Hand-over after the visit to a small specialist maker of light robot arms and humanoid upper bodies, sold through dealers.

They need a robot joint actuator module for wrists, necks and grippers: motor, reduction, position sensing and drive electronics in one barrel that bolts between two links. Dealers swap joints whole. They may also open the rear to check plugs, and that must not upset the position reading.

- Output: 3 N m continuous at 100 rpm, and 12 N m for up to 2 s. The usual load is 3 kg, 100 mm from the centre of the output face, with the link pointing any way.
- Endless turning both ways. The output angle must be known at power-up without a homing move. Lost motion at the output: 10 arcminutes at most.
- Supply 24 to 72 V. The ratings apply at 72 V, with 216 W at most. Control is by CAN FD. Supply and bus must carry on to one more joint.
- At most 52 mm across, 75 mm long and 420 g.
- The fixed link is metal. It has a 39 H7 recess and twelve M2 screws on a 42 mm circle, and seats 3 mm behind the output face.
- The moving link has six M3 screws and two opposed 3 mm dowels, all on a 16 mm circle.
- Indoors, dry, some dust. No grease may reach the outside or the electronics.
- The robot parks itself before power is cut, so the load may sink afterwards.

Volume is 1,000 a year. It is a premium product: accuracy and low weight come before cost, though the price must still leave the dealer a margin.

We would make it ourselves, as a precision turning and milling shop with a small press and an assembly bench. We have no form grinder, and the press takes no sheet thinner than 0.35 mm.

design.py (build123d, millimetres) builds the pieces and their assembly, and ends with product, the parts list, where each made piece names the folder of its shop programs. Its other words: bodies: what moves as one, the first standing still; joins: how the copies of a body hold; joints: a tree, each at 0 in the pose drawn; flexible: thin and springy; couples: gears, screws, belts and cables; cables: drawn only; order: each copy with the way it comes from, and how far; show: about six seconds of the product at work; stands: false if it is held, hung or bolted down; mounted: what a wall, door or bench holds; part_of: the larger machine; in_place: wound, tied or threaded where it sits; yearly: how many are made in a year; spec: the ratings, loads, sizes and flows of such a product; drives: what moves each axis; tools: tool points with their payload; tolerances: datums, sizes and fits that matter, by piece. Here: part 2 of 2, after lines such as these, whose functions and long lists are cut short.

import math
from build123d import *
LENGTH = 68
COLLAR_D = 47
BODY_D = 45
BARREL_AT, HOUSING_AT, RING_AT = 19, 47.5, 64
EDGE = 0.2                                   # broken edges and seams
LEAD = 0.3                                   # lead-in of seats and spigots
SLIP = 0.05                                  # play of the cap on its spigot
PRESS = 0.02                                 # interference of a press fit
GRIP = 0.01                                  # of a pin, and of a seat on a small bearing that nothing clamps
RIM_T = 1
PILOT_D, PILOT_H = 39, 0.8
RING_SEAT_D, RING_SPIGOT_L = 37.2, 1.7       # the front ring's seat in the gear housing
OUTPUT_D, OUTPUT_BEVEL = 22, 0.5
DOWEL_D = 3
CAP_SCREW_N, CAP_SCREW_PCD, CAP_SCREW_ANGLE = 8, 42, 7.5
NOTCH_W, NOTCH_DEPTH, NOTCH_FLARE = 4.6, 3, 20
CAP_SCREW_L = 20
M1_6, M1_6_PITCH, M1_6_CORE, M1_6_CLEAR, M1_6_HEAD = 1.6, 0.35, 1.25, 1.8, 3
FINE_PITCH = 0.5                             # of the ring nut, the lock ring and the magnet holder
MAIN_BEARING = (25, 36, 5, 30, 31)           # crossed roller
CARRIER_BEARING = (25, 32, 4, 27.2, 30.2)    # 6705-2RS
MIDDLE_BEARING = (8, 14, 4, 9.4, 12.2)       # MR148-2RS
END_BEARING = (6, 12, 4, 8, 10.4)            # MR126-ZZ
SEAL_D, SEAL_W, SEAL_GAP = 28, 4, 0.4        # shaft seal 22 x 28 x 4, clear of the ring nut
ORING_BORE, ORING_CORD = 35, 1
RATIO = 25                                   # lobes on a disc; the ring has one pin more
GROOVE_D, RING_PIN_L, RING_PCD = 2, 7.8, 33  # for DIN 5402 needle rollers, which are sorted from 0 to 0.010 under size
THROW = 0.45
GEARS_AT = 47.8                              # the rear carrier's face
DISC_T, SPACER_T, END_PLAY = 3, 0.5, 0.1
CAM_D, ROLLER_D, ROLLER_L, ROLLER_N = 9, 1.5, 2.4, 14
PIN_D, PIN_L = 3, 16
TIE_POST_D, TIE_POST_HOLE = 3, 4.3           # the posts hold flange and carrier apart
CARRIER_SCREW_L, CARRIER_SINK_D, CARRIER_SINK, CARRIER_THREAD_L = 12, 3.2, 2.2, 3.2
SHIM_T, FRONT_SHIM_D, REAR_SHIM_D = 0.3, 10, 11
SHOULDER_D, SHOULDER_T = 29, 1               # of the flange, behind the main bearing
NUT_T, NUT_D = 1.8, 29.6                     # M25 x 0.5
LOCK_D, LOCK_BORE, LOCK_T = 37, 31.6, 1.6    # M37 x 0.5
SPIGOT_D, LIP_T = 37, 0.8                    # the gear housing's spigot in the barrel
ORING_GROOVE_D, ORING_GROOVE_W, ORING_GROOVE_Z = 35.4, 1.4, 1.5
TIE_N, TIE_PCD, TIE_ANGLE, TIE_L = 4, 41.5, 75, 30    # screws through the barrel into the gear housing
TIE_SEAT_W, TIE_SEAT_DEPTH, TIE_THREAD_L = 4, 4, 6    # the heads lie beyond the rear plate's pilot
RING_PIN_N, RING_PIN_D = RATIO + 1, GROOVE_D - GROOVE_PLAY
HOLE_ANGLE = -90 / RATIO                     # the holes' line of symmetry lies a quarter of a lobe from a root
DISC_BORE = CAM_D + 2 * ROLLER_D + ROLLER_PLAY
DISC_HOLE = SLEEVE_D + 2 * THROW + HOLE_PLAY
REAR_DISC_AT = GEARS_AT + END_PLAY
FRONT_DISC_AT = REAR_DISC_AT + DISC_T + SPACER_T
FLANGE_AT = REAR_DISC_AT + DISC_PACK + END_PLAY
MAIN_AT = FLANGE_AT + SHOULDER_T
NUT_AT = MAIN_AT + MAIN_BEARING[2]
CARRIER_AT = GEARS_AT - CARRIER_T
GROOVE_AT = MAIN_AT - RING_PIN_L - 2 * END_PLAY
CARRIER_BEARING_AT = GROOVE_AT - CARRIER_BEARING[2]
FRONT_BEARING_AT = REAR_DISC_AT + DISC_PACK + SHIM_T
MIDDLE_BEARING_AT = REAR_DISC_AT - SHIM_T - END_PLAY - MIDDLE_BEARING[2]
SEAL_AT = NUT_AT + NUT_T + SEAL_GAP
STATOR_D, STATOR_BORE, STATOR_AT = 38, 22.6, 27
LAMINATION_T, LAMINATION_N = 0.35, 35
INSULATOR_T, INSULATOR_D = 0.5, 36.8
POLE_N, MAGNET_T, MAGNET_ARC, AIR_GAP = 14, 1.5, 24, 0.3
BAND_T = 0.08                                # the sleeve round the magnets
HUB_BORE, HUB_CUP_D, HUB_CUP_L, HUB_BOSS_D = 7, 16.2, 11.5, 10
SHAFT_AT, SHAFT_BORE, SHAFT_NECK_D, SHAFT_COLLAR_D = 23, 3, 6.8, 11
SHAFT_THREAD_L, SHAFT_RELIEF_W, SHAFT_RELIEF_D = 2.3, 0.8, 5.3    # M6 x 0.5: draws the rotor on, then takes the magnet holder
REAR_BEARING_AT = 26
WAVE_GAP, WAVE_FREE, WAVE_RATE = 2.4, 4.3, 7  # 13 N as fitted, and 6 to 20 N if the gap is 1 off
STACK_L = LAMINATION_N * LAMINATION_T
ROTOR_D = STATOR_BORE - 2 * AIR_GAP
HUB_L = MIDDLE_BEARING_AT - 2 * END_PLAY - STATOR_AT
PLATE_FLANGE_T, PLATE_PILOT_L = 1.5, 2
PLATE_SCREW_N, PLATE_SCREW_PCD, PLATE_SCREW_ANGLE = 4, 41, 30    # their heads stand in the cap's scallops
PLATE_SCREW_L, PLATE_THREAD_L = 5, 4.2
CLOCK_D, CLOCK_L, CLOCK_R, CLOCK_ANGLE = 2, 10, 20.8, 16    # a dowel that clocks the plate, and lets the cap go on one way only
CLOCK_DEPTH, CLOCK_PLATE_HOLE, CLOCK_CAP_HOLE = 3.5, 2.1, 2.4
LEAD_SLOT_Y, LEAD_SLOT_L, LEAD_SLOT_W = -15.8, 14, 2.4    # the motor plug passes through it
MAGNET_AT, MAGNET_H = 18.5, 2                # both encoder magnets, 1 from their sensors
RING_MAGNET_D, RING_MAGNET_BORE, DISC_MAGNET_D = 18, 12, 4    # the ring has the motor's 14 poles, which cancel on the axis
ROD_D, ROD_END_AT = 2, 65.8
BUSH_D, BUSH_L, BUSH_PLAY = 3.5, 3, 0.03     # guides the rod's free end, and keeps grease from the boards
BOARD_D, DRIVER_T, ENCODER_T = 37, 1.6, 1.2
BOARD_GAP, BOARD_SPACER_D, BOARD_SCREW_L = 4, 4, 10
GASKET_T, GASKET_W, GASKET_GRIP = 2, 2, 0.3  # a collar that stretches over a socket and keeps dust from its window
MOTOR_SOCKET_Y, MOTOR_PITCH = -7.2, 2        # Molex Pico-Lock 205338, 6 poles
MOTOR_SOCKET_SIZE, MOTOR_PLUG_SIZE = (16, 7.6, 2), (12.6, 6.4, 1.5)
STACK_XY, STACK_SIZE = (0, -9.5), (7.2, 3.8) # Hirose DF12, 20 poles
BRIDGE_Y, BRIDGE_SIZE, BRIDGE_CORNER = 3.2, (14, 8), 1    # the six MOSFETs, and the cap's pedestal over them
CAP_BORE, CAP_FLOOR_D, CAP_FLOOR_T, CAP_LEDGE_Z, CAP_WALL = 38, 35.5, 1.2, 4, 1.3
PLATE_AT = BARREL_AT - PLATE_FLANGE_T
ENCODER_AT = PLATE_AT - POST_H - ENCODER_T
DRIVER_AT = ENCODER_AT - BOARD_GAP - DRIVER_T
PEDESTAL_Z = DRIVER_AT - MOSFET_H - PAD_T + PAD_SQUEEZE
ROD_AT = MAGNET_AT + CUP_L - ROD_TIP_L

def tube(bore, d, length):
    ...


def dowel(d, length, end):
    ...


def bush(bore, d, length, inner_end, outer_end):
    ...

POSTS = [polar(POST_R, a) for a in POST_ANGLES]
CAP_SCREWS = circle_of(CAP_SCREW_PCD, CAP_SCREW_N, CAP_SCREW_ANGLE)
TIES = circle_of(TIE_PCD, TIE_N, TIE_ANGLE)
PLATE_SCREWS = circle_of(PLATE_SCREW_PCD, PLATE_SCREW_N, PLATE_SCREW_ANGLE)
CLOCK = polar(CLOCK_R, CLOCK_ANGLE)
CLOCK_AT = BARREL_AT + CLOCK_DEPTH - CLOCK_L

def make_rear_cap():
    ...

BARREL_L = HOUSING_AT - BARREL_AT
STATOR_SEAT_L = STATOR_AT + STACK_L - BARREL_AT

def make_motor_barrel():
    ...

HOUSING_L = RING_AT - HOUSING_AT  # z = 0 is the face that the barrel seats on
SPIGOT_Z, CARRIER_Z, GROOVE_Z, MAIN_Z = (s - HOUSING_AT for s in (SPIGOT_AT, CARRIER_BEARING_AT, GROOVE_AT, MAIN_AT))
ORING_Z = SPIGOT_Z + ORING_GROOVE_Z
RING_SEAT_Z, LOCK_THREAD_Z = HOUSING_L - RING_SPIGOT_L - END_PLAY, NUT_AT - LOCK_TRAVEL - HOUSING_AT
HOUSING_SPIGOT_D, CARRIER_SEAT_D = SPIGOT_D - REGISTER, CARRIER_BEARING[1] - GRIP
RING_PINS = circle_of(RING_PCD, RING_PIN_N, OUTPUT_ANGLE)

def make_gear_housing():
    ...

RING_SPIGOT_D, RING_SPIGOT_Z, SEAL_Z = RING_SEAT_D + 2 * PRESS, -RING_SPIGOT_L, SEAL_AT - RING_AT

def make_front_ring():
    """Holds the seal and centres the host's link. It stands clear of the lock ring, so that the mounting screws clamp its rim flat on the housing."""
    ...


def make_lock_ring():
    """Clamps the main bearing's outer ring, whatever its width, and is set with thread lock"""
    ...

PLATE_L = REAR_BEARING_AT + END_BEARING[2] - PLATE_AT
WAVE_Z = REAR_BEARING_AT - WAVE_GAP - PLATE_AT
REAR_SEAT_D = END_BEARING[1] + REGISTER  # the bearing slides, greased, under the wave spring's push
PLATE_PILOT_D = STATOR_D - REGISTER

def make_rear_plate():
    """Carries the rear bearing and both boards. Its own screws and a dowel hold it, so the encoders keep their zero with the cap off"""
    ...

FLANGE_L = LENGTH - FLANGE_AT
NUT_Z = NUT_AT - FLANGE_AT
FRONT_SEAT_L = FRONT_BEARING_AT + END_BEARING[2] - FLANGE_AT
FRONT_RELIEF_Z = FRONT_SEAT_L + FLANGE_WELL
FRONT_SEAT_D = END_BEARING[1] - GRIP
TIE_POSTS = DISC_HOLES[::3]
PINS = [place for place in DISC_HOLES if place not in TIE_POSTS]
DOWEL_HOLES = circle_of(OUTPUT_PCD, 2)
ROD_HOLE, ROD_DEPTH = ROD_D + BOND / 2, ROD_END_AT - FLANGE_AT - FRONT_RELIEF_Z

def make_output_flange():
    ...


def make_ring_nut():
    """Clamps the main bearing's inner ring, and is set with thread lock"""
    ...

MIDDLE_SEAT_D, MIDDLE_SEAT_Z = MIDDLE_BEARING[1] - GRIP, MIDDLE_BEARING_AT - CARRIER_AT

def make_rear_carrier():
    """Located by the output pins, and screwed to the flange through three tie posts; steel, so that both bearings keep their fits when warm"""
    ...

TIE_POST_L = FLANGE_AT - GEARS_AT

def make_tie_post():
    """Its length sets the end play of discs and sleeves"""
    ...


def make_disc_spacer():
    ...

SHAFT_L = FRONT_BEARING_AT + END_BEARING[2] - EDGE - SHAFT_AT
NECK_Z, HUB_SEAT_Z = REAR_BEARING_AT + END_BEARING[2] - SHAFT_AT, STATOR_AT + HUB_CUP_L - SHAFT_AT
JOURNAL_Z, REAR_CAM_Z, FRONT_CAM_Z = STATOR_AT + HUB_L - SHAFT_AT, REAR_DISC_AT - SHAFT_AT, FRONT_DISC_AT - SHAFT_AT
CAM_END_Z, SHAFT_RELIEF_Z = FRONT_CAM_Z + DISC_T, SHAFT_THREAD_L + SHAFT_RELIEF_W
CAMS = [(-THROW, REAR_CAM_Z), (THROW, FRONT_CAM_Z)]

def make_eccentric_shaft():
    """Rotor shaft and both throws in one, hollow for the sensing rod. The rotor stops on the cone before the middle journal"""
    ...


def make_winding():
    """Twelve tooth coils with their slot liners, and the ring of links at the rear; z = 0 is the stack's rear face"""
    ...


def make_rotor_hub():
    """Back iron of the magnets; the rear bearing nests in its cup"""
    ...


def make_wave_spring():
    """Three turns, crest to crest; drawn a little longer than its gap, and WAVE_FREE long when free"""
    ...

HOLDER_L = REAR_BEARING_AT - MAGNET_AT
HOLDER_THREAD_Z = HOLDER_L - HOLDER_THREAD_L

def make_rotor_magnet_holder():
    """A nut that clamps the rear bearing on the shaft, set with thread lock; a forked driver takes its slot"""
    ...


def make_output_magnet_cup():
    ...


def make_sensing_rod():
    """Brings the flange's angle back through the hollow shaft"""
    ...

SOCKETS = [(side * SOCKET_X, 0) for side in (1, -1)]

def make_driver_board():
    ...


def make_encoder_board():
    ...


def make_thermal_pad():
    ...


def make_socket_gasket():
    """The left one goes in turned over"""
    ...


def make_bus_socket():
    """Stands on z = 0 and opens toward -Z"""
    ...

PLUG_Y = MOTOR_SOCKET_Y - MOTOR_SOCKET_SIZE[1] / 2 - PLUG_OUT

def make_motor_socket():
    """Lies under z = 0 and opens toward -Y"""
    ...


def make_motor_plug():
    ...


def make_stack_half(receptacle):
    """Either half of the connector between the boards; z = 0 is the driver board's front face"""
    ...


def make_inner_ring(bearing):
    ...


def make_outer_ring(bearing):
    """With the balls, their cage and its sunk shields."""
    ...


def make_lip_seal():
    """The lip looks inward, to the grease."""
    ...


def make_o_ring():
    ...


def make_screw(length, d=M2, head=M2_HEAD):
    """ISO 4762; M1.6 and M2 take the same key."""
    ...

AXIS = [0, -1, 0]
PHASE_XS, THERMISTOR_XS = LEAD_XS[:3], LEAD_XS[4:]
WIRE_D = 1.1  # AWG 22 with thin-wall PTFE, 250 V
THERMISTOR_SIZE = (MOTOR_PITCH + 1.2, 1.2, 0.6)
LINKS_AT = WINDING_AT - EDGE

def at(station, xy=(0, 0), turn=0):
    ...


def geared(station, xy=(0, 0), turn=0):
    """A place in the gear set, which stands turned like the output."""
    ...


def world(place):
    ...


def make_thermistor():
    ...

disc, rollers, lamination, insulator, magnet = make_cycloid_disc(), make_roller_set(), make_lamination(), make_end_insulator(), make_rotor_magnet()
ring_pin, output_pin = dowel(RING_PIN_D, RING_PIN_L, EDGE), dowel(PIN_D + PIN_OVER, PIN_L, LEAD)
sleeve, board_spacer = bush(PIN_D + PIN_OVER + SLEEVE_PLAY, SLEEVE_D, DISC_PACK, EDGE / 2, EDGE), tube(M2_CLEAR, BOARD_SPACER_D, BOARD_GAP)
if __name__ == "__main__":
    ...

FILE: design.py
    end_inner, end_outer, bus_socket = make_inner_ring(END_BEARING), make_outer_ring(END_BEARING), make_bus_socket()
    cap_screw, tie_screw, board_screw = make_screw(CAP_SCREW_L), make_screw(TIE_L), make_screw(BOARD_SCREW_L)
    carrier_screw, plate_screw = make_screw(CARRIER_SCREW_L, M1_6, M1_6_HEAD), make_screw(PLATE_SCREW_L, M1_6, M1_6_HEAD)
    tie_post, gasket = make_tie_post(), make_socket_gasket()
    head_to_rear = Rot(180, 0, 0)
    assembly = Compound(children=[
        at(HOUSING_AT) * make_gear_housing(),  # Gear housing-1
        at(RING_AT) * make_front_ring(),  # Front ring-1
        at(NUT_AT) * make_lock_ring(),  # Lock ring-1
        at(BARREL_AT) * make_motor_barrel(),  # Motor barrel-1
        at(PLATE_AT) * make_rear_plate(),  # Rear plate-1
        at(0) * make_rear_cap(),  # Rear cap-1
        at(SEAL_AT) * make_lip_seal(),  # Output seal-1
        at(HOUSING_AT + ORING_Z + ORING_GROOVE_W / 2) * make_o_ring(),  # Housing O-ring-1
        *[at(GROOVE_AT + END_PLAY, xy) * ring_pin for xy in RING_PINS],  # Ring pin
        *[at(BARREL_AT + TIE_SEAT_DEPTH, xy) * head_to_rear * tie_screw for xy in TIES],  # Tie screw, thread lock
        *[at(NOTCH_DEPTH, xy) * head_to_rear * cap_screw for xy in CAP_SCREWS],  # Cap screw, thread lock
        *[at(PLATE_AT, xy) * head_to_rear * plate_screw for xy in PLATE_SCREWS],  # Plate screw, thread lock
        at(CLOCK_AT, CLOCK) * dowel(CLOCK_D, CLOCK_L, EDGE),  # Clocking dowel-1
        geared(FLANGE_AT) * make_output_flange(),  # Output flange-1
        geared(NUT_AT) * make_ring_nut(),  # Ring nut-1
        geared(CARRIER_AT) * make_rear_carrier(),  # Rear carrier-1
        *[geared(CARRIER_AT, xy) * output_pin for xy in PINS],  # Output pin
        *[geared(REAR_DISC_AT, xy) * sleeve for xy in PINS],  # Pin sleeve
        *[geared(GEARS_AT, xy) * tie_post for xy in TIE_POSTS],  # Tie post
        *[geared(CARRIER_AT + CARRIER_SINK, xy) * head_to_rear * carrier_screw for xy in TIE_POSTS],  # Carrier screw, thread lock
        geared(FRONT_DISC_AT, (THROW, 0)) * disc,  # Cycloid disc-1
        geared(REAR_DISC_AT + DISC_T, (-THROW, 0), 2 * HOLE_ANGLE) * head_to_rear * disc,  # Cycloid disc-2
        geared(REAR_DISC_AT + DISC_T) * make_disc_spacer(),  # Disc spacer-1
        geared(SHAFT_AT) * make_eccentric_shaft(),  # Eccentric shaft-1
        geared(FRONT_DISC_AT + DISC_T / 2, (THROW, 0)) * rollers,  # Eccentric roller bearing-1
        geared(REAR_DISC_AT + DISC_T / 2, (-THROW, 0)) * rollers,  # Eccentric roller bearing-2
        at(FRONT_BEARING_AT - SHIM_T) * tube(END_BEARING[0] + END_PLAY, FRONT_SHIM_D, SHIM_T),  # Front shim-1
        at(REAR_DISC_AT - SHIM_T) * tube(MIDDLE_BEARING[0] + END_PLAY, REAR_SHIM_D, SHIM_T),  # Rear shim-1
        at(MAIN_AT) * make_inner_ring(MAIN_BEARING),  # Main bearing inner ring-1
        at(MAIN_AT) * make_outer_ring(MAIN_BEARING),  # Main bearing outer ring-1
        at(CARRIER_BEARING_AT) * make_inner_ring(CARRIER_BEARING),  # Carrier bearing inner ring-1
        at(CARRIER_BEARING_AT) * make_outer_ring(CARRIER_BEARING),  # Carrier bearing outer ring-1
        at(MIDDLE_BEARING_AT) * make_inner_ring(MIDDLE_BEARING),  # Middle bearing inner ring-1
        at(MIDDLE_BEARING_AT) * make_outer_ring(MIDDLE_BEARING),  # Middle bearing outer ring-1
        *[at(s) * end_inner for s in (FRONT_BEARING_AT, REAR_BEARING_AT)],  # End bearing inner ring
        *[at(s) * end_outer for s in (FRONT_BEARING_AT, REAR_BEARING_AT)],  # End bearing outer ring
        at(REAR_BEARING_AT - WAVE_GAP / 2) * make_wave_spring(),  # Wave spring-1
        *[at(STATOR_AT + k * LAMINATION_T) * lamination for k in range(LAMINATION_N)],  # Stator lamination
        *[at(s) * insulator for s in (STATOR_AT - INSULATOR_T, STATOR_AT + STACK_L)],  # End insulator
        at(STATOR_AT) * make_winding(),  # Stator winding-1
        at(LINKS_AT, (sum(THERMISTOR_XS) / 2, LEAD_SLOT_Y)) * make_thermistor(),  # Thermistor-1
        at(STATOR_AT) * make_rotor_hub(),  # Rotor hub-1
        *[at(STATOR_AT, turn=360 * k / POLE_N) * magnet for k in range(POLE_N)],  # Rotor magnet
        at(STATOR_AT) * tube(ROTOR_D + PRESS, ROTOR_D + PRESS + 2 * BAND_T, STACK_L),  # Rotor sleeve-1
        at(MAGNET_AT) * make_rotor_magnet_holder(),  # Ring magnet holder-1
        at(MAGNET_AT) * tube(RING_MAGNET_BORE, RING_MAGNET_D, MAGNET_H),  # Rotor encoder magnet-1
        at(ROD_AT) * make_sensing_rod(),  # Sensing rod-1
        at(SHAFT_AT) * bush(ROD_D + BUSH_PLAY, BUSH_D, BUSH_L, LEAD, EDGE / 2),  # Rod bush-1
        at(MAGNET_AT) * make_output_magnet_cup(),  # Disc magnet cup-1
        at(MAGNET_AT) * dowel(DISC_MAGNET_D, MAGNET_H, EDGE),  # Output encoder magnet-1
        at(ENCODER_AT) * make_encoder_board(),  # Encoder board-1
        at(DRIVER_AT) * make_driver_board(),  # Driver board-1
        *[at(DRIVER_AT + DRIVER_T, xy) * board_spacer for xy in POSTS],  # Board spacer
        *[at(DRIVER_AT, xy) * head_to_rear * board_screw for xy in POSTS],  # Board screw, thread lock
        at(DRIVER_AT + DRIVER_T, STACK_XY) * make_stack_half(False),  # Stacking plug-1
        at(DRIVER_AT + DRIVER_T, STACK_XY) * make_stack_half(True),  # Stacking socket-1
        *[at(DRIVER_AT, xy) * bus_socket for xy in SOCKETS],  # Bus socket
        at(DRIVER_AT, (0, MOTOR_SOCKET_Y)) * make_motor_socket(),  # Motor socket-1
        at(DRIVER_AT - MOTOR_SOCKET_SIZE[2] / 2, (0, PLUG_Y)) * make_motor_plug(),  # Motor plug-1
        at(PEDESTAL_Z, (0, BRIDGE_Y)) * make_thermal_pad(),  # Thermal pad-1
        at(CAP_FLOOR_T, SOCKETS[0]) * gasket,  # Socket gasket-1
        at(CAP_FLOOR_T + GASKET_T, SOCKETS[1], 180) * head_to_rear * gasket,  # Socket gasket-2
    ])


def copies(name, count):
    return [f"{name}-{k + 1}" for k in range(count)]


def put(names, side, travel=30):
    """A step of the assembly: from the output's side (FRONT) or the cap's (REAR)."""
    return {"put": [names] if isinstance(names, str) else names, "from": side, "travel": travel}


def rings(name, number=1):
    return [f"{name} bearing inner ring-{number}", f"{name} bearing outer ring-{number}"]


def bearing_pieces(name, bought, inner_grams, outer_grams):
    return {f"{name} bearing {ring} ring": {"bought": bought, "material": "bearing steel 100Cr6", "finish": "steel", "grams": grams}
            for ring, grams in (("inner", inner_grams), ("outer", outer_grams))}


def fit(d, z, size, **more):
    """The tolerance of a round face on a piece's axis."""
    return {"at": [d / 2, 0, round(z, 3)], "size": size, **more}


def hole(d, xy, z, size, **more):
    """The same for a round face on any axis."""
    return {"at": [round(v, 3) for v in (*xy, z)], "d": round(d, 3), "size": size, **more}


def face(r, z, place):
    """The tolerance of a plane face, plus or minus."""
    return {"at": [round(r, 3), 0, round(z, 3)], "place": place}


def fine_thread(male, d, start, end):
    return [{"male": male, "d": d, "pitch": FINE_PITCH, "from": [0, 0, start], "to": [0, 0, end]}]


def motor_lead(x, finish, station):
    """From the stator through the rear plate and past both boards, then round into the motor plug."""
    height = DRIVER_AT - MOTOR_SOCKET_SIZE[2] / 2
    bend = PLUG_Y - LEAD_SLOT_Y
    return {"d": WIRE_D, "finish": finish, "through": [["frame", world(at(station, (x, LEAD_SLOT_Y))), REAR],
                                                       ["frame", world(at(height + bend, (x, LEAD_SLOT_Y))), REAR],
                                                       ["frame", world(at(height, (x, PLUG_Y))), [0, 0, 1]]]}


FRONT, REAR = AXIS, [0, 1, 0]
LAMINATIONS, MAGNETS = copies("Stator lamination", LAMINATION_N), copies("Rotor magnet", POLE_N)
OUTPUT_PINS, SLEEVES = copies("Output pin", len(PINS)), copies("Pin sleeve", len(PINS))
CARRIER_POSTS, CARRIER_SCREWS = copies("Tie post", len(TIE_POSTS)), copies("Carrier screw, thread lock", len(TIE_POSTS))
GASKETS = copies("Socket gasket", len(SOCKETS))
HARD_STEEL = {"material": "bearing steel 100Cr6", "finish": "steel"}

product = {
    "name": "Robot joint actuator module",
    "yearly": 1000,
    "pieces": {
        "Gear housing": {"folder": "gear_housing", "material": "alloy steel 42CrMo4", "finish": "#b6bac1 nickel",
                         "threads": fine_thread(False, LOCK_D, RING_SEAT_Z, LOCK_THREAD_Z)},
        "Lock ring": {"folder": "lock_ring", "material": "aluminium 7075-T6", "finish": "aluminium", "threads": fine_thread(True, LOCK_D, 0, LOCK_T)},
        "Front ring": {"folder": "front_ring", "material": "aluminium 6061-T6", "finish": "#38383a anodised aluminium"},
        "Motor barrel": {"folder": "motor_barrel", "material": "aluminium 7075-T6", "finish": "#8192a8 anodised aluminium"},
        "Rear plate": {"folder": "rear_plate", "material": "aluminium 6061-T6", "finish": "aluminium"},
        "Rear cap": {"folder": "rear_cap", "material": "aluminium 6061-T6", "finish": "#323336 anodised aluminium"},
        "Output flange": {"folder": "output_flange", "material": "alloy steel 42CrMo4", "finish": "blackened steel",
                          "threads": fine_thread(True, MAIN_BEARING[0], NUT_Z + NUT_T, NUT_Z)},
        "Ring nut": {"folder": "ring_nut", "material": "alloy steel 42CrMo4", "finish": "blackened steel",
                     "threads": fine_thread(False, MAIN_BEARING[0], 0, NUT_T)},
        "Rear carrier": {"folder": "rear_carrier", "material": "alloy steel 42CrMo4", "finish": "blackened steel"},
        "Tie post": {"folder": "tie_post", "material": "free-cutting steel 11SMnPb30", "finish": "steel"},
        "Cycloid disc": {"folder": "cycloid_disc", "material": "hardened shaft steel", "finish": "steel"},
        "Disc spacer": {"folder": "disc_spacer", "material": "spring steel", "finish": "steel"},
        "Eccentric shaft": {"folder": "eccentric_shaft", "material": "case-hardening steel 16MnCr5", "finish": "steel",
                            "threads": fine_thread(True, END_BEARING[0], 0, SHAFT_THREAD_L)},
        "Stator lamination": {"folder": "stator_lamination", "material": "electrical steel M270-35A", "finish": "steel"},
        "End insulator": {"folder": "end_insulator", "material": "PET", "finish": "white plastic"},
        "Rotor hub": {"folder": "rotor_hub", "material": "free-cutting steel 11SMnPb30", "finish": "blackened steel"},
        "Ring magnet holder": {"folder": "ring_magnet_holder", "material": "aluminium 6061-T6", "finish": "aluminium",
                               "threads": fine_thread(False, END_BEARING[0], HOLDER_L, HOLDER_THREAD_Z)},
        "Disc magnet cup": {"folder": "disc_magnet_cup", "material": "aluminium 6061-T6", "finish": "aluminium"},
        "Sensing rod": {"folder": "sensing_rod", "material": "stainless steel 316", "finish": "stainless steel"},
        "Encoder board": {"folder": "encoder_board", "material": "FR4", "finish": "green plastic"},
        "Driver board": {"folder": "driver_board", "material": "FR4", "finish": "green plastic"},
        "Thermal pad": {"folder": "thermal_pad", "material": "silicone", "finish": "#7fa6c9 rubber"},
        "Socket gasket": {"folder": "socket_gasket", "material": "foam", "finish": "black rubber"},
        # Main bearing, roller sets, pin sleeves and magnets are ordered to size from makers of such parts. A bearing is drawn as two rings
        **bearing_pieces("Main", "crossed roller bearing 25 x 36 x 5", 7.5, 9),
        **bearing_pieces("Carrier", "ball bearing 6705-2RS 25 x 32 x 4", 2.8, 4.3),
        **bearing_pieces("Middle", "ball bearing MR148-2RS 8 x 14 x 4", 0.7, 1.5),
        **bearing_pieces("End", "ball bearing MR126-ZZ 6 x 12 x 4", 0.6, 1.1),
        "Eccentric roller bearing": {"bought": "needle roller and cage bearing 9 x 12 x 2.9, rollers graded in steps of 0.002", **HARD_STEEL, "grams": 0.6},
        "Ring pin": {"bought": "needle roller DIN 5402 2 x 7.8 G2, hardened and ground, grades 0 to -0.010 in steps of 0.002", **HARD_STEEL, "grams": 0.19},
        "Output pin": {"bought": "dowel pin ISO 8734 3 m6 x 16, hardened and ground", **HARD_STEEL, "grams": 0.88},
        "Pin sleeve": {"bought": "roller bush 3 x 4 x 6.5, hardened and ground, grades +0.006 to -0.006 in steps of 0.002", **HARD_STEEL, "grams": 0.28},
        "Rod bush": {"bought": "sintered bronze plain bearing 2 x 3.5 x 3, oil-filled", "material": "bronze", "finish": "bronze", "grams": 0.13},
        "Front shim": {"bought": "shim washer 6 x 10 x 0.3, hardened", "material": "spring steel", "finish": "steel", "grams": 0.12},
        "Rear shim": {"bought": "shim washer 8 x 11 x 0.3, hardened", "material": "spring steel", "finish": "steel", "grams": 0.1},
        "Wave spring": {"bought": f"crest-to-crest wave spring for a bore of 12, free length {WAVE_FREE}, {WAVE_RATE} N/mm", "material": "spring steel", "finish": "steel",
                        "grams": 0.16, "flexible": True},
        "Output seal": {"bought": "radial shaft lip seal 22 x 28 x 4 NBR", "material": "rubber NBR", "finish": "black rubber", "grams": 1.6},
        "Housing O-ring": {"bought": f"ORING {ORING_BORE}x{ORING_CORD}", "material": "rubber NBR"},
        # Only the wire is bought: the coils are wound in place, over slot liners, and drawn as one solid
        "Stator winding": {"bought": "enamelled copper wire 0.265 class H, 12 x 90 turns: three-phase motor winding 72 V", "material": "copper", "finish": "copper", "grams": 20.8},
        "Thermistor": {"bought": "NTC thermistor 10 k", "finish": "black plastic", "grams": 0.005},
        "Rotor magnet": {"bought": "arc magnet NdFeB N45SH 22 x 19 x 12.25, 24 degrees", "finish": "nickel", "grams": 0.59},
        "Rotor sleeve": {"bought": "thin-wall polyimide tube 22 x 0.08", "finish": "#b8752a plastic", "grams": 0.1},
        "Rotor encoder magnet": {"bought": "ring magnet NdFeB 18 x 12 x 2, 14 poles on its face", "finish": "nickel", "grams": 2.1},
        "Output encoder magnet": {"bought": "disc magnet NdFeB 4 x 2, diametric", "finish": "nickel", "grams": 0.19},
        "Board spacer": {"bought": "spacer 2.2 x 4 x 4, tinned", "material": "brass C360", "finish": "tin", "grams": 0.3},
        "Stacking plug": {"bought": "board-to-board connector Hirose DF12(4.0)-20DP", "finish": "beige plastic", "grams": 0.1},
        "Stacking socket": {"bought": "board-to-board connector Hirose DF12(4.0)-20DS", "finish": "beige plastic", "grams": 0.1},
        "Bus socket": {"bought": "keyed connector Molex Nano-Fit 105310, 4 poles, 250 V 6.5 A: 24 to 72 V supply and CAN FD", "finish": "black plastic", "grams": 0.6},
        "Motor socket": {"bought": "keyed connector Molex Pico-Lock 205338, 6 poles, 250 V 5 A with AWG 22", "finish": "black plastic", "grams": 0.4},
        "Motor plug": {"bought": "keyed plug Molex Pico-Lock 205341, 6 poles, 250 V 5 A with AWG 22", "finish": "white plastic", "grams": 0.3},
        "Tie screw, thread lock": {"bought": f"ISO4762 M2x{TIE_L}"},
        "Cap screw, thread lock": {"bought": f"ISO4762 M2x{CAP_SCREW_L}", "finish": "steel"},
        "Board screw, thread lock": {"bought": f"ISO4762 M2x{BOARD_SCREW_L}"},
        "Plate screw, thread lock": {"bought": f"ISO4762 M1.6x{PLATE_SCREW_L}"},
        "Carrier screw, thread lock": {"bought": f"ISO4762 M1.6x{CARRIER_SCREW_L}"},
        "Clocking dowel": {"bought": f"ISO2338 {CLOCK_D}x{CLOCK_L}"},
    },
    "bodies": {  # ring pins, sleeves, roller sets and the disc spacer turn freely on the body that carries them
        "frame": ["Gear housing-1"],
        "output": ["Output flange-1", "Ring nut-1", "Rear carrier-1", *OUTPUT_PINS, *SLEEVES, *CARRIER_POSTS, *CARRIER_SCREWS, "Disc spacer-1",
                   "Main bearing inner ring-1", "Carrier bearing inner ring-1",
                   "Middle bearing outer ring-1", "End bearing outer ring-1", "Sensing rod-1", "Disc magnet cup-1", "Output encoder magnet-1"],
        "rotor": ["Eccentric shaft-1", *copies("Eccentric roller bearing", 2), "Front shim-1", "Rear shim-1", "Middle bearing inner ring-1", *copies("End bearing inner ring", 2),
                  "Rotor hub-1", *MAGNETS, "Rotor sleeve-1", "Ring magnet holder-1", "Rotor encoder magnet-1", "Rod bush-1"],
        "front disc": ["Cycloid disc-1"],
        "rear disc": ["Cycloid disc-2"],
    },
    "joins": [
        ["Front ring-1", "Gear housing-1", "press"], ["Output seal-1", "Front ring-1", "press"],  # the seal's oversize is not drawn
        # Bearing rings and dowels drawn size on size are push fits; carrier and middle journal can slide in their bearings
        ["Main bearing outer ring-1", "Gear housing-1", "press"], ["Main bearing inner ring-1", "Output flange-1", "press"],
        ["Carrier bearing outer ring-1", "Gear housing-1", "press"], ["Carrier bearing inner ring-1", "Rear carrier-1", "press"],
        ["Middle bearing outer ring-1", "Rear carrier-1", "press"], ["Middle bearing inner ring-1", "Eccentric shaft-1", "press"],
        ["End bearing outer ring-1", "Output flange-1", "press"], ["Clocking dowel-1", "Motor barrel-1", "press"],
        *[[ring, "Eccentric shaft-1", "press"] for ring in copies("End bearing inner ring", 2)],
        *[[pin, plate, "press"] for pin in OUTPUT_PINS for plate in ("Output flange-1", "Rear carrier-1")],
        ["Rotor hub-1", "Eccentric shaft-1", "press"], *[[name, other, "glue"] for name in MAGNETS for other in ("Rotor hub-1", "Rotor sleeve-1")],
        *[[a, b, "glue"] for a, b in zip(["End insulator-1", *LAMINATIONS], [*LAMINATIONS, "End insulator-2"])],
        # Epoxy for 180 C, cured at 120 C: the barrel shrinks onto the film, which stays in compression at any working temperature
        *[[name, "Motor barrel-1", "glue"] for name in LAMINATIONS],
        *[["Stator winding-1", name, "glue"] for name in ("End insulator-1", "End insulator-2", "Thermistor-1")],  # varnish
        ["Rotor encoder magnet-1", "Ring magnet holder-1", "glue"],  # neutral-cure silicone, 0.05 thick, on the flange's face only; the spigot just centres the ring
        ["Rod bush-1", "Eccentric shaft-1", "glue"],
        ["Sensing rod-1", "Output flange-1", "glue"], ["Disc magnet cup-1", "Sensing rod-1", "glue"], ["Output encoder magnet-1", "Disc magnet cup-1", "glue"],
        *[[name, "Driver board-1", "solder"] for name in (*copies("Board spacer", len(POSTS)), *copies("Bus socket", 2), "Motor socket-1", "Stacking plug-1")],
        ["Stacking socket-1", "Encoder board-1", "solder"],
        ["Motor plug-1", "Motor socket-1", "press"],  # it latches
        *[[name, "Rear cap-1", "glue"] for name in ("Thermal pad-1", *GASKETS)],  # they are self-adhesive
    ],
    "joints": [
        {"name": "output", "type": "hinge", "on": "frame", "moves": "output", "at": world(at(MAIN_AT + MAIN_BEARING[2] / 2)), "axis": AXIS},
        {"name": "rotor", "type": "hinge", "on": "frame", "moves": "rotor", "at": world(at(REAR_BEARING_AT + END_BEARING[2] / 2)), "axis": AXIS},
        {"name": "front disc", "type": "hinge", "on": "rotor", "moves": "front disc", "at": world(geared(FRONT_DISC_AT + DISC_T / 2, (THROW, 0))), "axis": AXIS},
        {"name": "rear disc", "type": "hinge", "on": "rotor", "moves": "rear disc", "at": world(geared(REAR_DISC_AT + DISC_T / 2, (-THROW, 0))), "axis": AXIS},
    ],
    "couples": [  # the lobes rolling on the ring pins make the ratio; the sleeves only take the discs' turn to the flange
        {"follows": "rotor", "drive": "output", "ratio": -RATIO, "between": ["Cycloid disc-1", "Pin sleeve-1"]},
        {"follows": "front disc", "drive": "output", "ratio": RING_PIN_N, "between": ["Cycloid disc-1", "Pin sleeve-1"]},
        {"follows": "rear disc", "drive": "output", "ratio": RING_PIN_N, "between": ["Cycloid disc-2", "Pin sleeve-1"]},
    ],
    # With warm magnets the motor gives 0.17 N m at 1.2 A and 0.66 N m at 5 A (crest values), so the ratings hold down to a gear efficiency of 73%.
    # The gears run in 2 g of NLGI 00 reducer grease with moly, of a friction under 0.08, which gives about 80%.
    # The rated torque lasts with the housing screwed to a metal link, which takes the winding's 10 W; the peak is allowed for 2 s.
    "drives": [{"joint": "output", "by": ["Stator winding-1", "Rotor hub-1"], "rated": 3, "peak": 12, "speed": 600, "brake": False}],
    "tools": [{"on": "Output flange-1", "at": world(at(LENGTH)), "payload_kg": 3}],
    # Rails: bus 24 to 72 V, limited by the controller to 3 A, from either bus socket (they are in parallel, and bear a second joint at full current);
    # 8 V, 0.15 A, from the driver board's step-down converter, for the gate drivers; 3.3 V, 0.1 A, from its regulator, for the current amplifiers
    # and the encoder board.
    # Motor: 4.7 ohms a phase, 1.2 A rated and 5 A peak (crest values), from the driver board's bridge by three AWG 22 leads and the motor plug.
    # The peak takes 176 W, 2.5 A at 72 V; at 24 V the winding's resistance keeps the bus under 2.6 A, and the output under 10 N m.
    # Thermistor: two leads to the same plug, and on to the controller. Both encoders are chips on the encoder board, which the stacking
    # connector feeds. There is no brake or fan.
    # Fuse, precharge and stop button are the robot's, and cut the bus. Over 80 V the controller's comparator shorts the winding through the low
    # transistors, so that braking energy heats the copper and the load sinks slowly; a 5 kW clamp keeps the bus under 100 V up to 11 A.
    # Bonding: the barrel's end faces and screw seats and the cap's seat are kept bare, so cap, plate, barrel and gear housing meet metal to metal
    # (0.1 ohm at most, tested); the mounting screws bond the gear housing to the robot's frame.
    # A 120 ohm plug in the free socket of a limb's last joint ends the CAN line, unless the encoder board's jumper is closed.
    "cables": [*[motor_lead(x, f"{colour} rubber", LINKS_AT) for x, colour in zip(PHASE_XS, ("red", "yellow", "blue"))],
               *[motor_lead(x, "white rubber", LINKS_AT - THERMISTOR_SIZE[2]) for x in THERMISTOR_XS]],
    "order": [
        {"group": "flange", "steps": [
            {"put": ["Output flange-1"]}, put(OUTPUT_PINS, REAR), put("Sensing rod-1", REAR), put(rings("Main"), FRONT), put("Ring nut-1", FRONT)]},
        {"group": "shaft", "steps": [  # the front bearing is pressed on by its inner ring, with the shaft on an anvil, and keeps rollers and shim captive
            {"put": ["Eccentric shaft-1"]}, put("Rod bush-1", REAR), put("Eccentric roller bearing-1", FRONT), put("Front shim-1", FRONT), put(rings("End", 1), FRONT)]},
        {"group": "carrier", "steps": [{"put": ["Rear carrier-1"]}, put(rings("Middle"), FRONT)]},
        {"group": "gear set", "steps": [  # stacked in view on the flange, which lies face down; rollers and sleeves are picked by grade, and greased
            {"put": ["@flange"]}, put(["@shaft"], REAR, 50),  # the flange is at 120 C, its seat 0.014 wider, so the outer ring drops in and the balls take no press force
            put("Cycloid disc-1", REAR, 50), put("Disc spacer-1", REAR, 50),
            put("Eccentric roller bearing-2", REAR, 50), put("Cycloid disc-2", REAR, 50), put(SLEEVES, REAR), put(CARRIER_POSTS, REAR), put("Rear shim-1", REAR, 50),
            put(["@carrier"], REAR, 50), put(CARRIER_SCREWS, REAR)]},
        {"group": "rotor", "steps": [{"put": ["Rotor hub-1"]}, put(MAGNETS[::2], REAR), put(MAGNETS[1::2], REAR), put("Rotor sleeve-1", REAR)]},  # north poles, then south
        {"group": "cup", "steps": [{"put": ["Disc magnet cup-1"]}, put("Output encoder magnet-1", REAR)]},
        {"group": "holder", "steps": [{"put": ["Ring magnet holder-1"]}, put("Rotor encoder magnet-1", REAR)]},
        {"group": "sealed ring", "steps": [{"put": ["Front ring-1"]}, put("Output seal-1", REAR)]},
        {"group": "stator", "steps": [
            {"put": ["End insulator-2"]}, *[put(name, REAR, 5) for name in reversed(LAMINATIONS)], put("End insulator-1", REAR, 5),
            {"put": ["Stator winding-1"], "in_place": "wound"}, put("Thermistor-1", REAR, 5)]},
        {"group": "motor", "steps": [{"put": ["Motor barrel-1"]}, put(["@stator"], REAR), put("Clocking dowel-1", REAR)]},
        {"group": "encoder", "steps": [{"put": ["Encoder board-1"]}, put("Stacking socket-1", REAR, 10)]},
        {"group": "driver", "steps": [
            {"put": ["Driver board-1"]}, put([*copies("Board spacer", len(POSTS)), "Stacking plug-1"], FRONT, 10), put([*copies("Bus socket", 2), "Motor socket-1"], REAR, 10)]},
        {"group": "cap", "steps": [{"put": ["Rear cap-1"]}, put(["Thermal pad-1", *GASKETS], FRONT)]},
        # The ring pins' grade is picked from the gauged grooves and lobes; play and turning torque are tested once the lock ring is tight
        {"put": ["Gear housing-1"]}, put(rings("Carrier"), FRONT), put(copies("Ring pin", RING_PIN_N), FRONT), put(["@gear set"], FRONT, 60), put("Lock ring-1", FRONT),
        put(["@sealed ring"], FRONT),  # over two guide studs in the mounting threads
        put(["@rotor"], REAR, 40), put(rings("End", 2), REAR),  # drawn on by the shaft's own thread, so that no bearing takes the force
        put("Housing O-ring-1", REAR, 40), put(["@motor"], REAR, 50), put(copies("Tie screw, thread lock", TIE_N), REAR, 40), put(["@cup"], REAR),
        put("Wave spring-1", REAR), put("Rear plate-1", REAR), put(copies("Plate screw, thread lock", PLATE_SCREW_N), REAR), put(["@holder"], REAR),
        put(["@encoder"], REAR), put(["@driver"], REAR), put(copies("Board screw, thread lock", len(POSTS)), REAR), put("Motor plug-1", [0, 0, -1], 10),
        put(["@cap"], REAR), put(copies("Cap screw, thread lock", CAP_SCREW_N), REAR),
    ],

    "tolerances": {
        "Gear housing": {"general": "ISO 2768-mK", "features": [  # the lands between the grooves are no closed round; they are held to LAND_FIT
            fit(MAIN_BEARING[1], MAIN_Z + 2, "JS6", position=0.012, ra=0.8), fit(CARRIER_SEAT_D, CARRIER_Z + 2, "JS6", position=0.012, ra=0.8),
            *[hole(GROOVE_D, xy, MAIN_Z / 2, "JS5", position=0.012, ra=0.4) for xy in RING_PINS],
            fit(HOUSING_SPIGOT_D, SPIGOT_Z + 1, "h6", position=0.025), fit(ORING_GROOVE_D, ORING_Z + ORING_GROOVE_W / 2, "h9"),
            fit(RING_SEAT_D, HOUSING_L - 1, "H7", position=0.012), face(MAIN_BEARING[1] / 2 - EDGE, MAIN_Z, 0.03), face(CARRIER_SEAT_D / 2 - LEAD, CARRIER_Z, 0.03)]},
        "Motor barrel": {"general": "ISO 2768-mK", "features": [
            fit(SPIGOT_D, BARREL_L - 3, "H6", position=0.012), fit(STATOR_D, STATOR_SEAT_L / 2, "H6"), hole(CLOCK_D, CLOCK, CLOCK_DEPTH / 2, "H7", position=0.04),
            face(BODY_D / 2 - 1, BARREL_L, 0.05)]},
        "Rear plate": {"general": "ISO 2768-mK", "features": [
            fit(PLATE_PILOT_D, PLATE_FLANGE_T + 1, "h6"), fit(REAR_SEAT_D, PLATE_L - 2, "H6", position=0.012), fit(BODY_D - SLIP, PLATE_FLANGE_T / 2, "h8"),
            hole(CLOCK_PLATE_HOLE, CLOCK, PLATE_FLANGE_T / 2, "H10", position=0.04), face(REAR_SEAT_D / 2 - LEAD, WAVE_Z, 0.05)]},
        "Rear cap": {"general": "ISO 2768-mK", "features": [fit(BODY_D, PLATE_AT + LEAD, "H8")]},
        "Front ring": {"general": "ISO 2768-mK", "features": [
            fit(RING_SPIGOT_D, RING_SPIGOT_Z / 2, "js6"), fit(PILOT_D, RIM_T + PILOT_H / 2, "h7", position=0.02), fit(SEAL_D, SEAL_Z + SEAL_W / 2, "H8", position=0.03)]},
        "Output flange": {"general": "ISO 2768-mK", "features": [
            fit(MAIN_BEARING[0], SHOULDER_T + 2, "js6", ra=0.8), fit(FRONT_SEAT_D, 2, "JS6", position=0.012), fit(OUTPUT_D, FLANGE_L - 3, "h7", position=0.02, ra=0.4),
            *[hole(PIN_D - GRIP, xy, 2, "H6", position=0.012) for xy in PINS], *[hole(DOWEL_D, xy, FLANGE_L - 2, "H7", position=0.02) for xy in DOWEL_HOLES],
            hole(ROD_HOLE, (0, 0), FRONT_RELIEF_Z + 2, "H7", position=0.02), face(SHOULDER_D / 2 - 1, SHOULDER_T, 0.02), face(FRONT_SEAT_D / 2 - LEAD, FRONT_SEAT_L, 0.03)]},
        "Rear carrier": {"general": "ISO 2768-mK", "features": [
            fit(CARRIER_BEARING[0], 2, "h6"), fit(MIDDLE_SEAT_D, MIDDLE_SEAT_Z + 2, "JS6", position=0.012),
            *[hole(PIN_D, xy, 2, "H6", position=0.012) for xy in PINS], face(MIDDLE_SEAT_D / 2 - LEAD, MIDDLE_SEAT_Z, 0.03)]},
        "Tie post": {"general": "ISO 2768-mK", "features": [face(TIE_POST_D / 2 - LEAD, TIE_POST_L, 0.02)]},
        "Cycloid disc": {"general": "ISO 2768-fH", "features": [
            fit(DISC_BORE, DISC_T / 2, [-0.003, 0.003], ra=0.2), *[hole(DISC_HOLE, xy, DISC_T / 2, "JS5", position=0.008, ra=0.4) for xy in PINS],
            face(DISC_BORE / 2 + 1, DISC_T, 0.01)]},
        "Rotor hub": {"general": "ISO 2768-mK", "features": [fit(HUB_BORE, HUB_L - 2, "JS6")]},
        "Eccentric shaft": {"general": "ISO 2768-mK", "features": [
            fit(END_BEARING[0], SHAFT_L - 2, "h5", ra=0.4), fit(MIDDLE_BEARING[0], REAR_CAM_Z - 2, "h5", position=0.008, ra=0.4), fit(END_BEARING[0], NECK_Z - 2, "h5", position=0.008, ra=0.4),
            *[hole(CAM_D, (x, 0), z + DISC_T / 2, "js5", position=0.008, ra=0.2) for x, z in CAMS], fit(HUB_BORE + PRESS, JOURNAL_Z - 2, "js5"),
            face(END_BEARING[0] / 2 + EDGE, NECK_Z, 0.05), face(END_BEARING[0] / 2 + EDGE, CAM_END_Z, 0.05)]},
    },
    "show": [{"move": {"output": 180}, "seconds": 2}, {"move": {"output": -180}, "seconds": 3}, {"move": {"output": 0}, "seconds": 1.5}],
    "stands": False,
    "mounted": ["Gear housing-1", "Front ring-1"],
    "part_of": "humanoid robot or robot arm",
    "spec": {"size": [COLLAR_D, LENGTH, COLLAR_D], "grams": 343, "volts": 72, "watts": 216, "rpm": 100 * RATIO,
             "loads": [{"joint": "output", "newton_metres": 12}]},
}
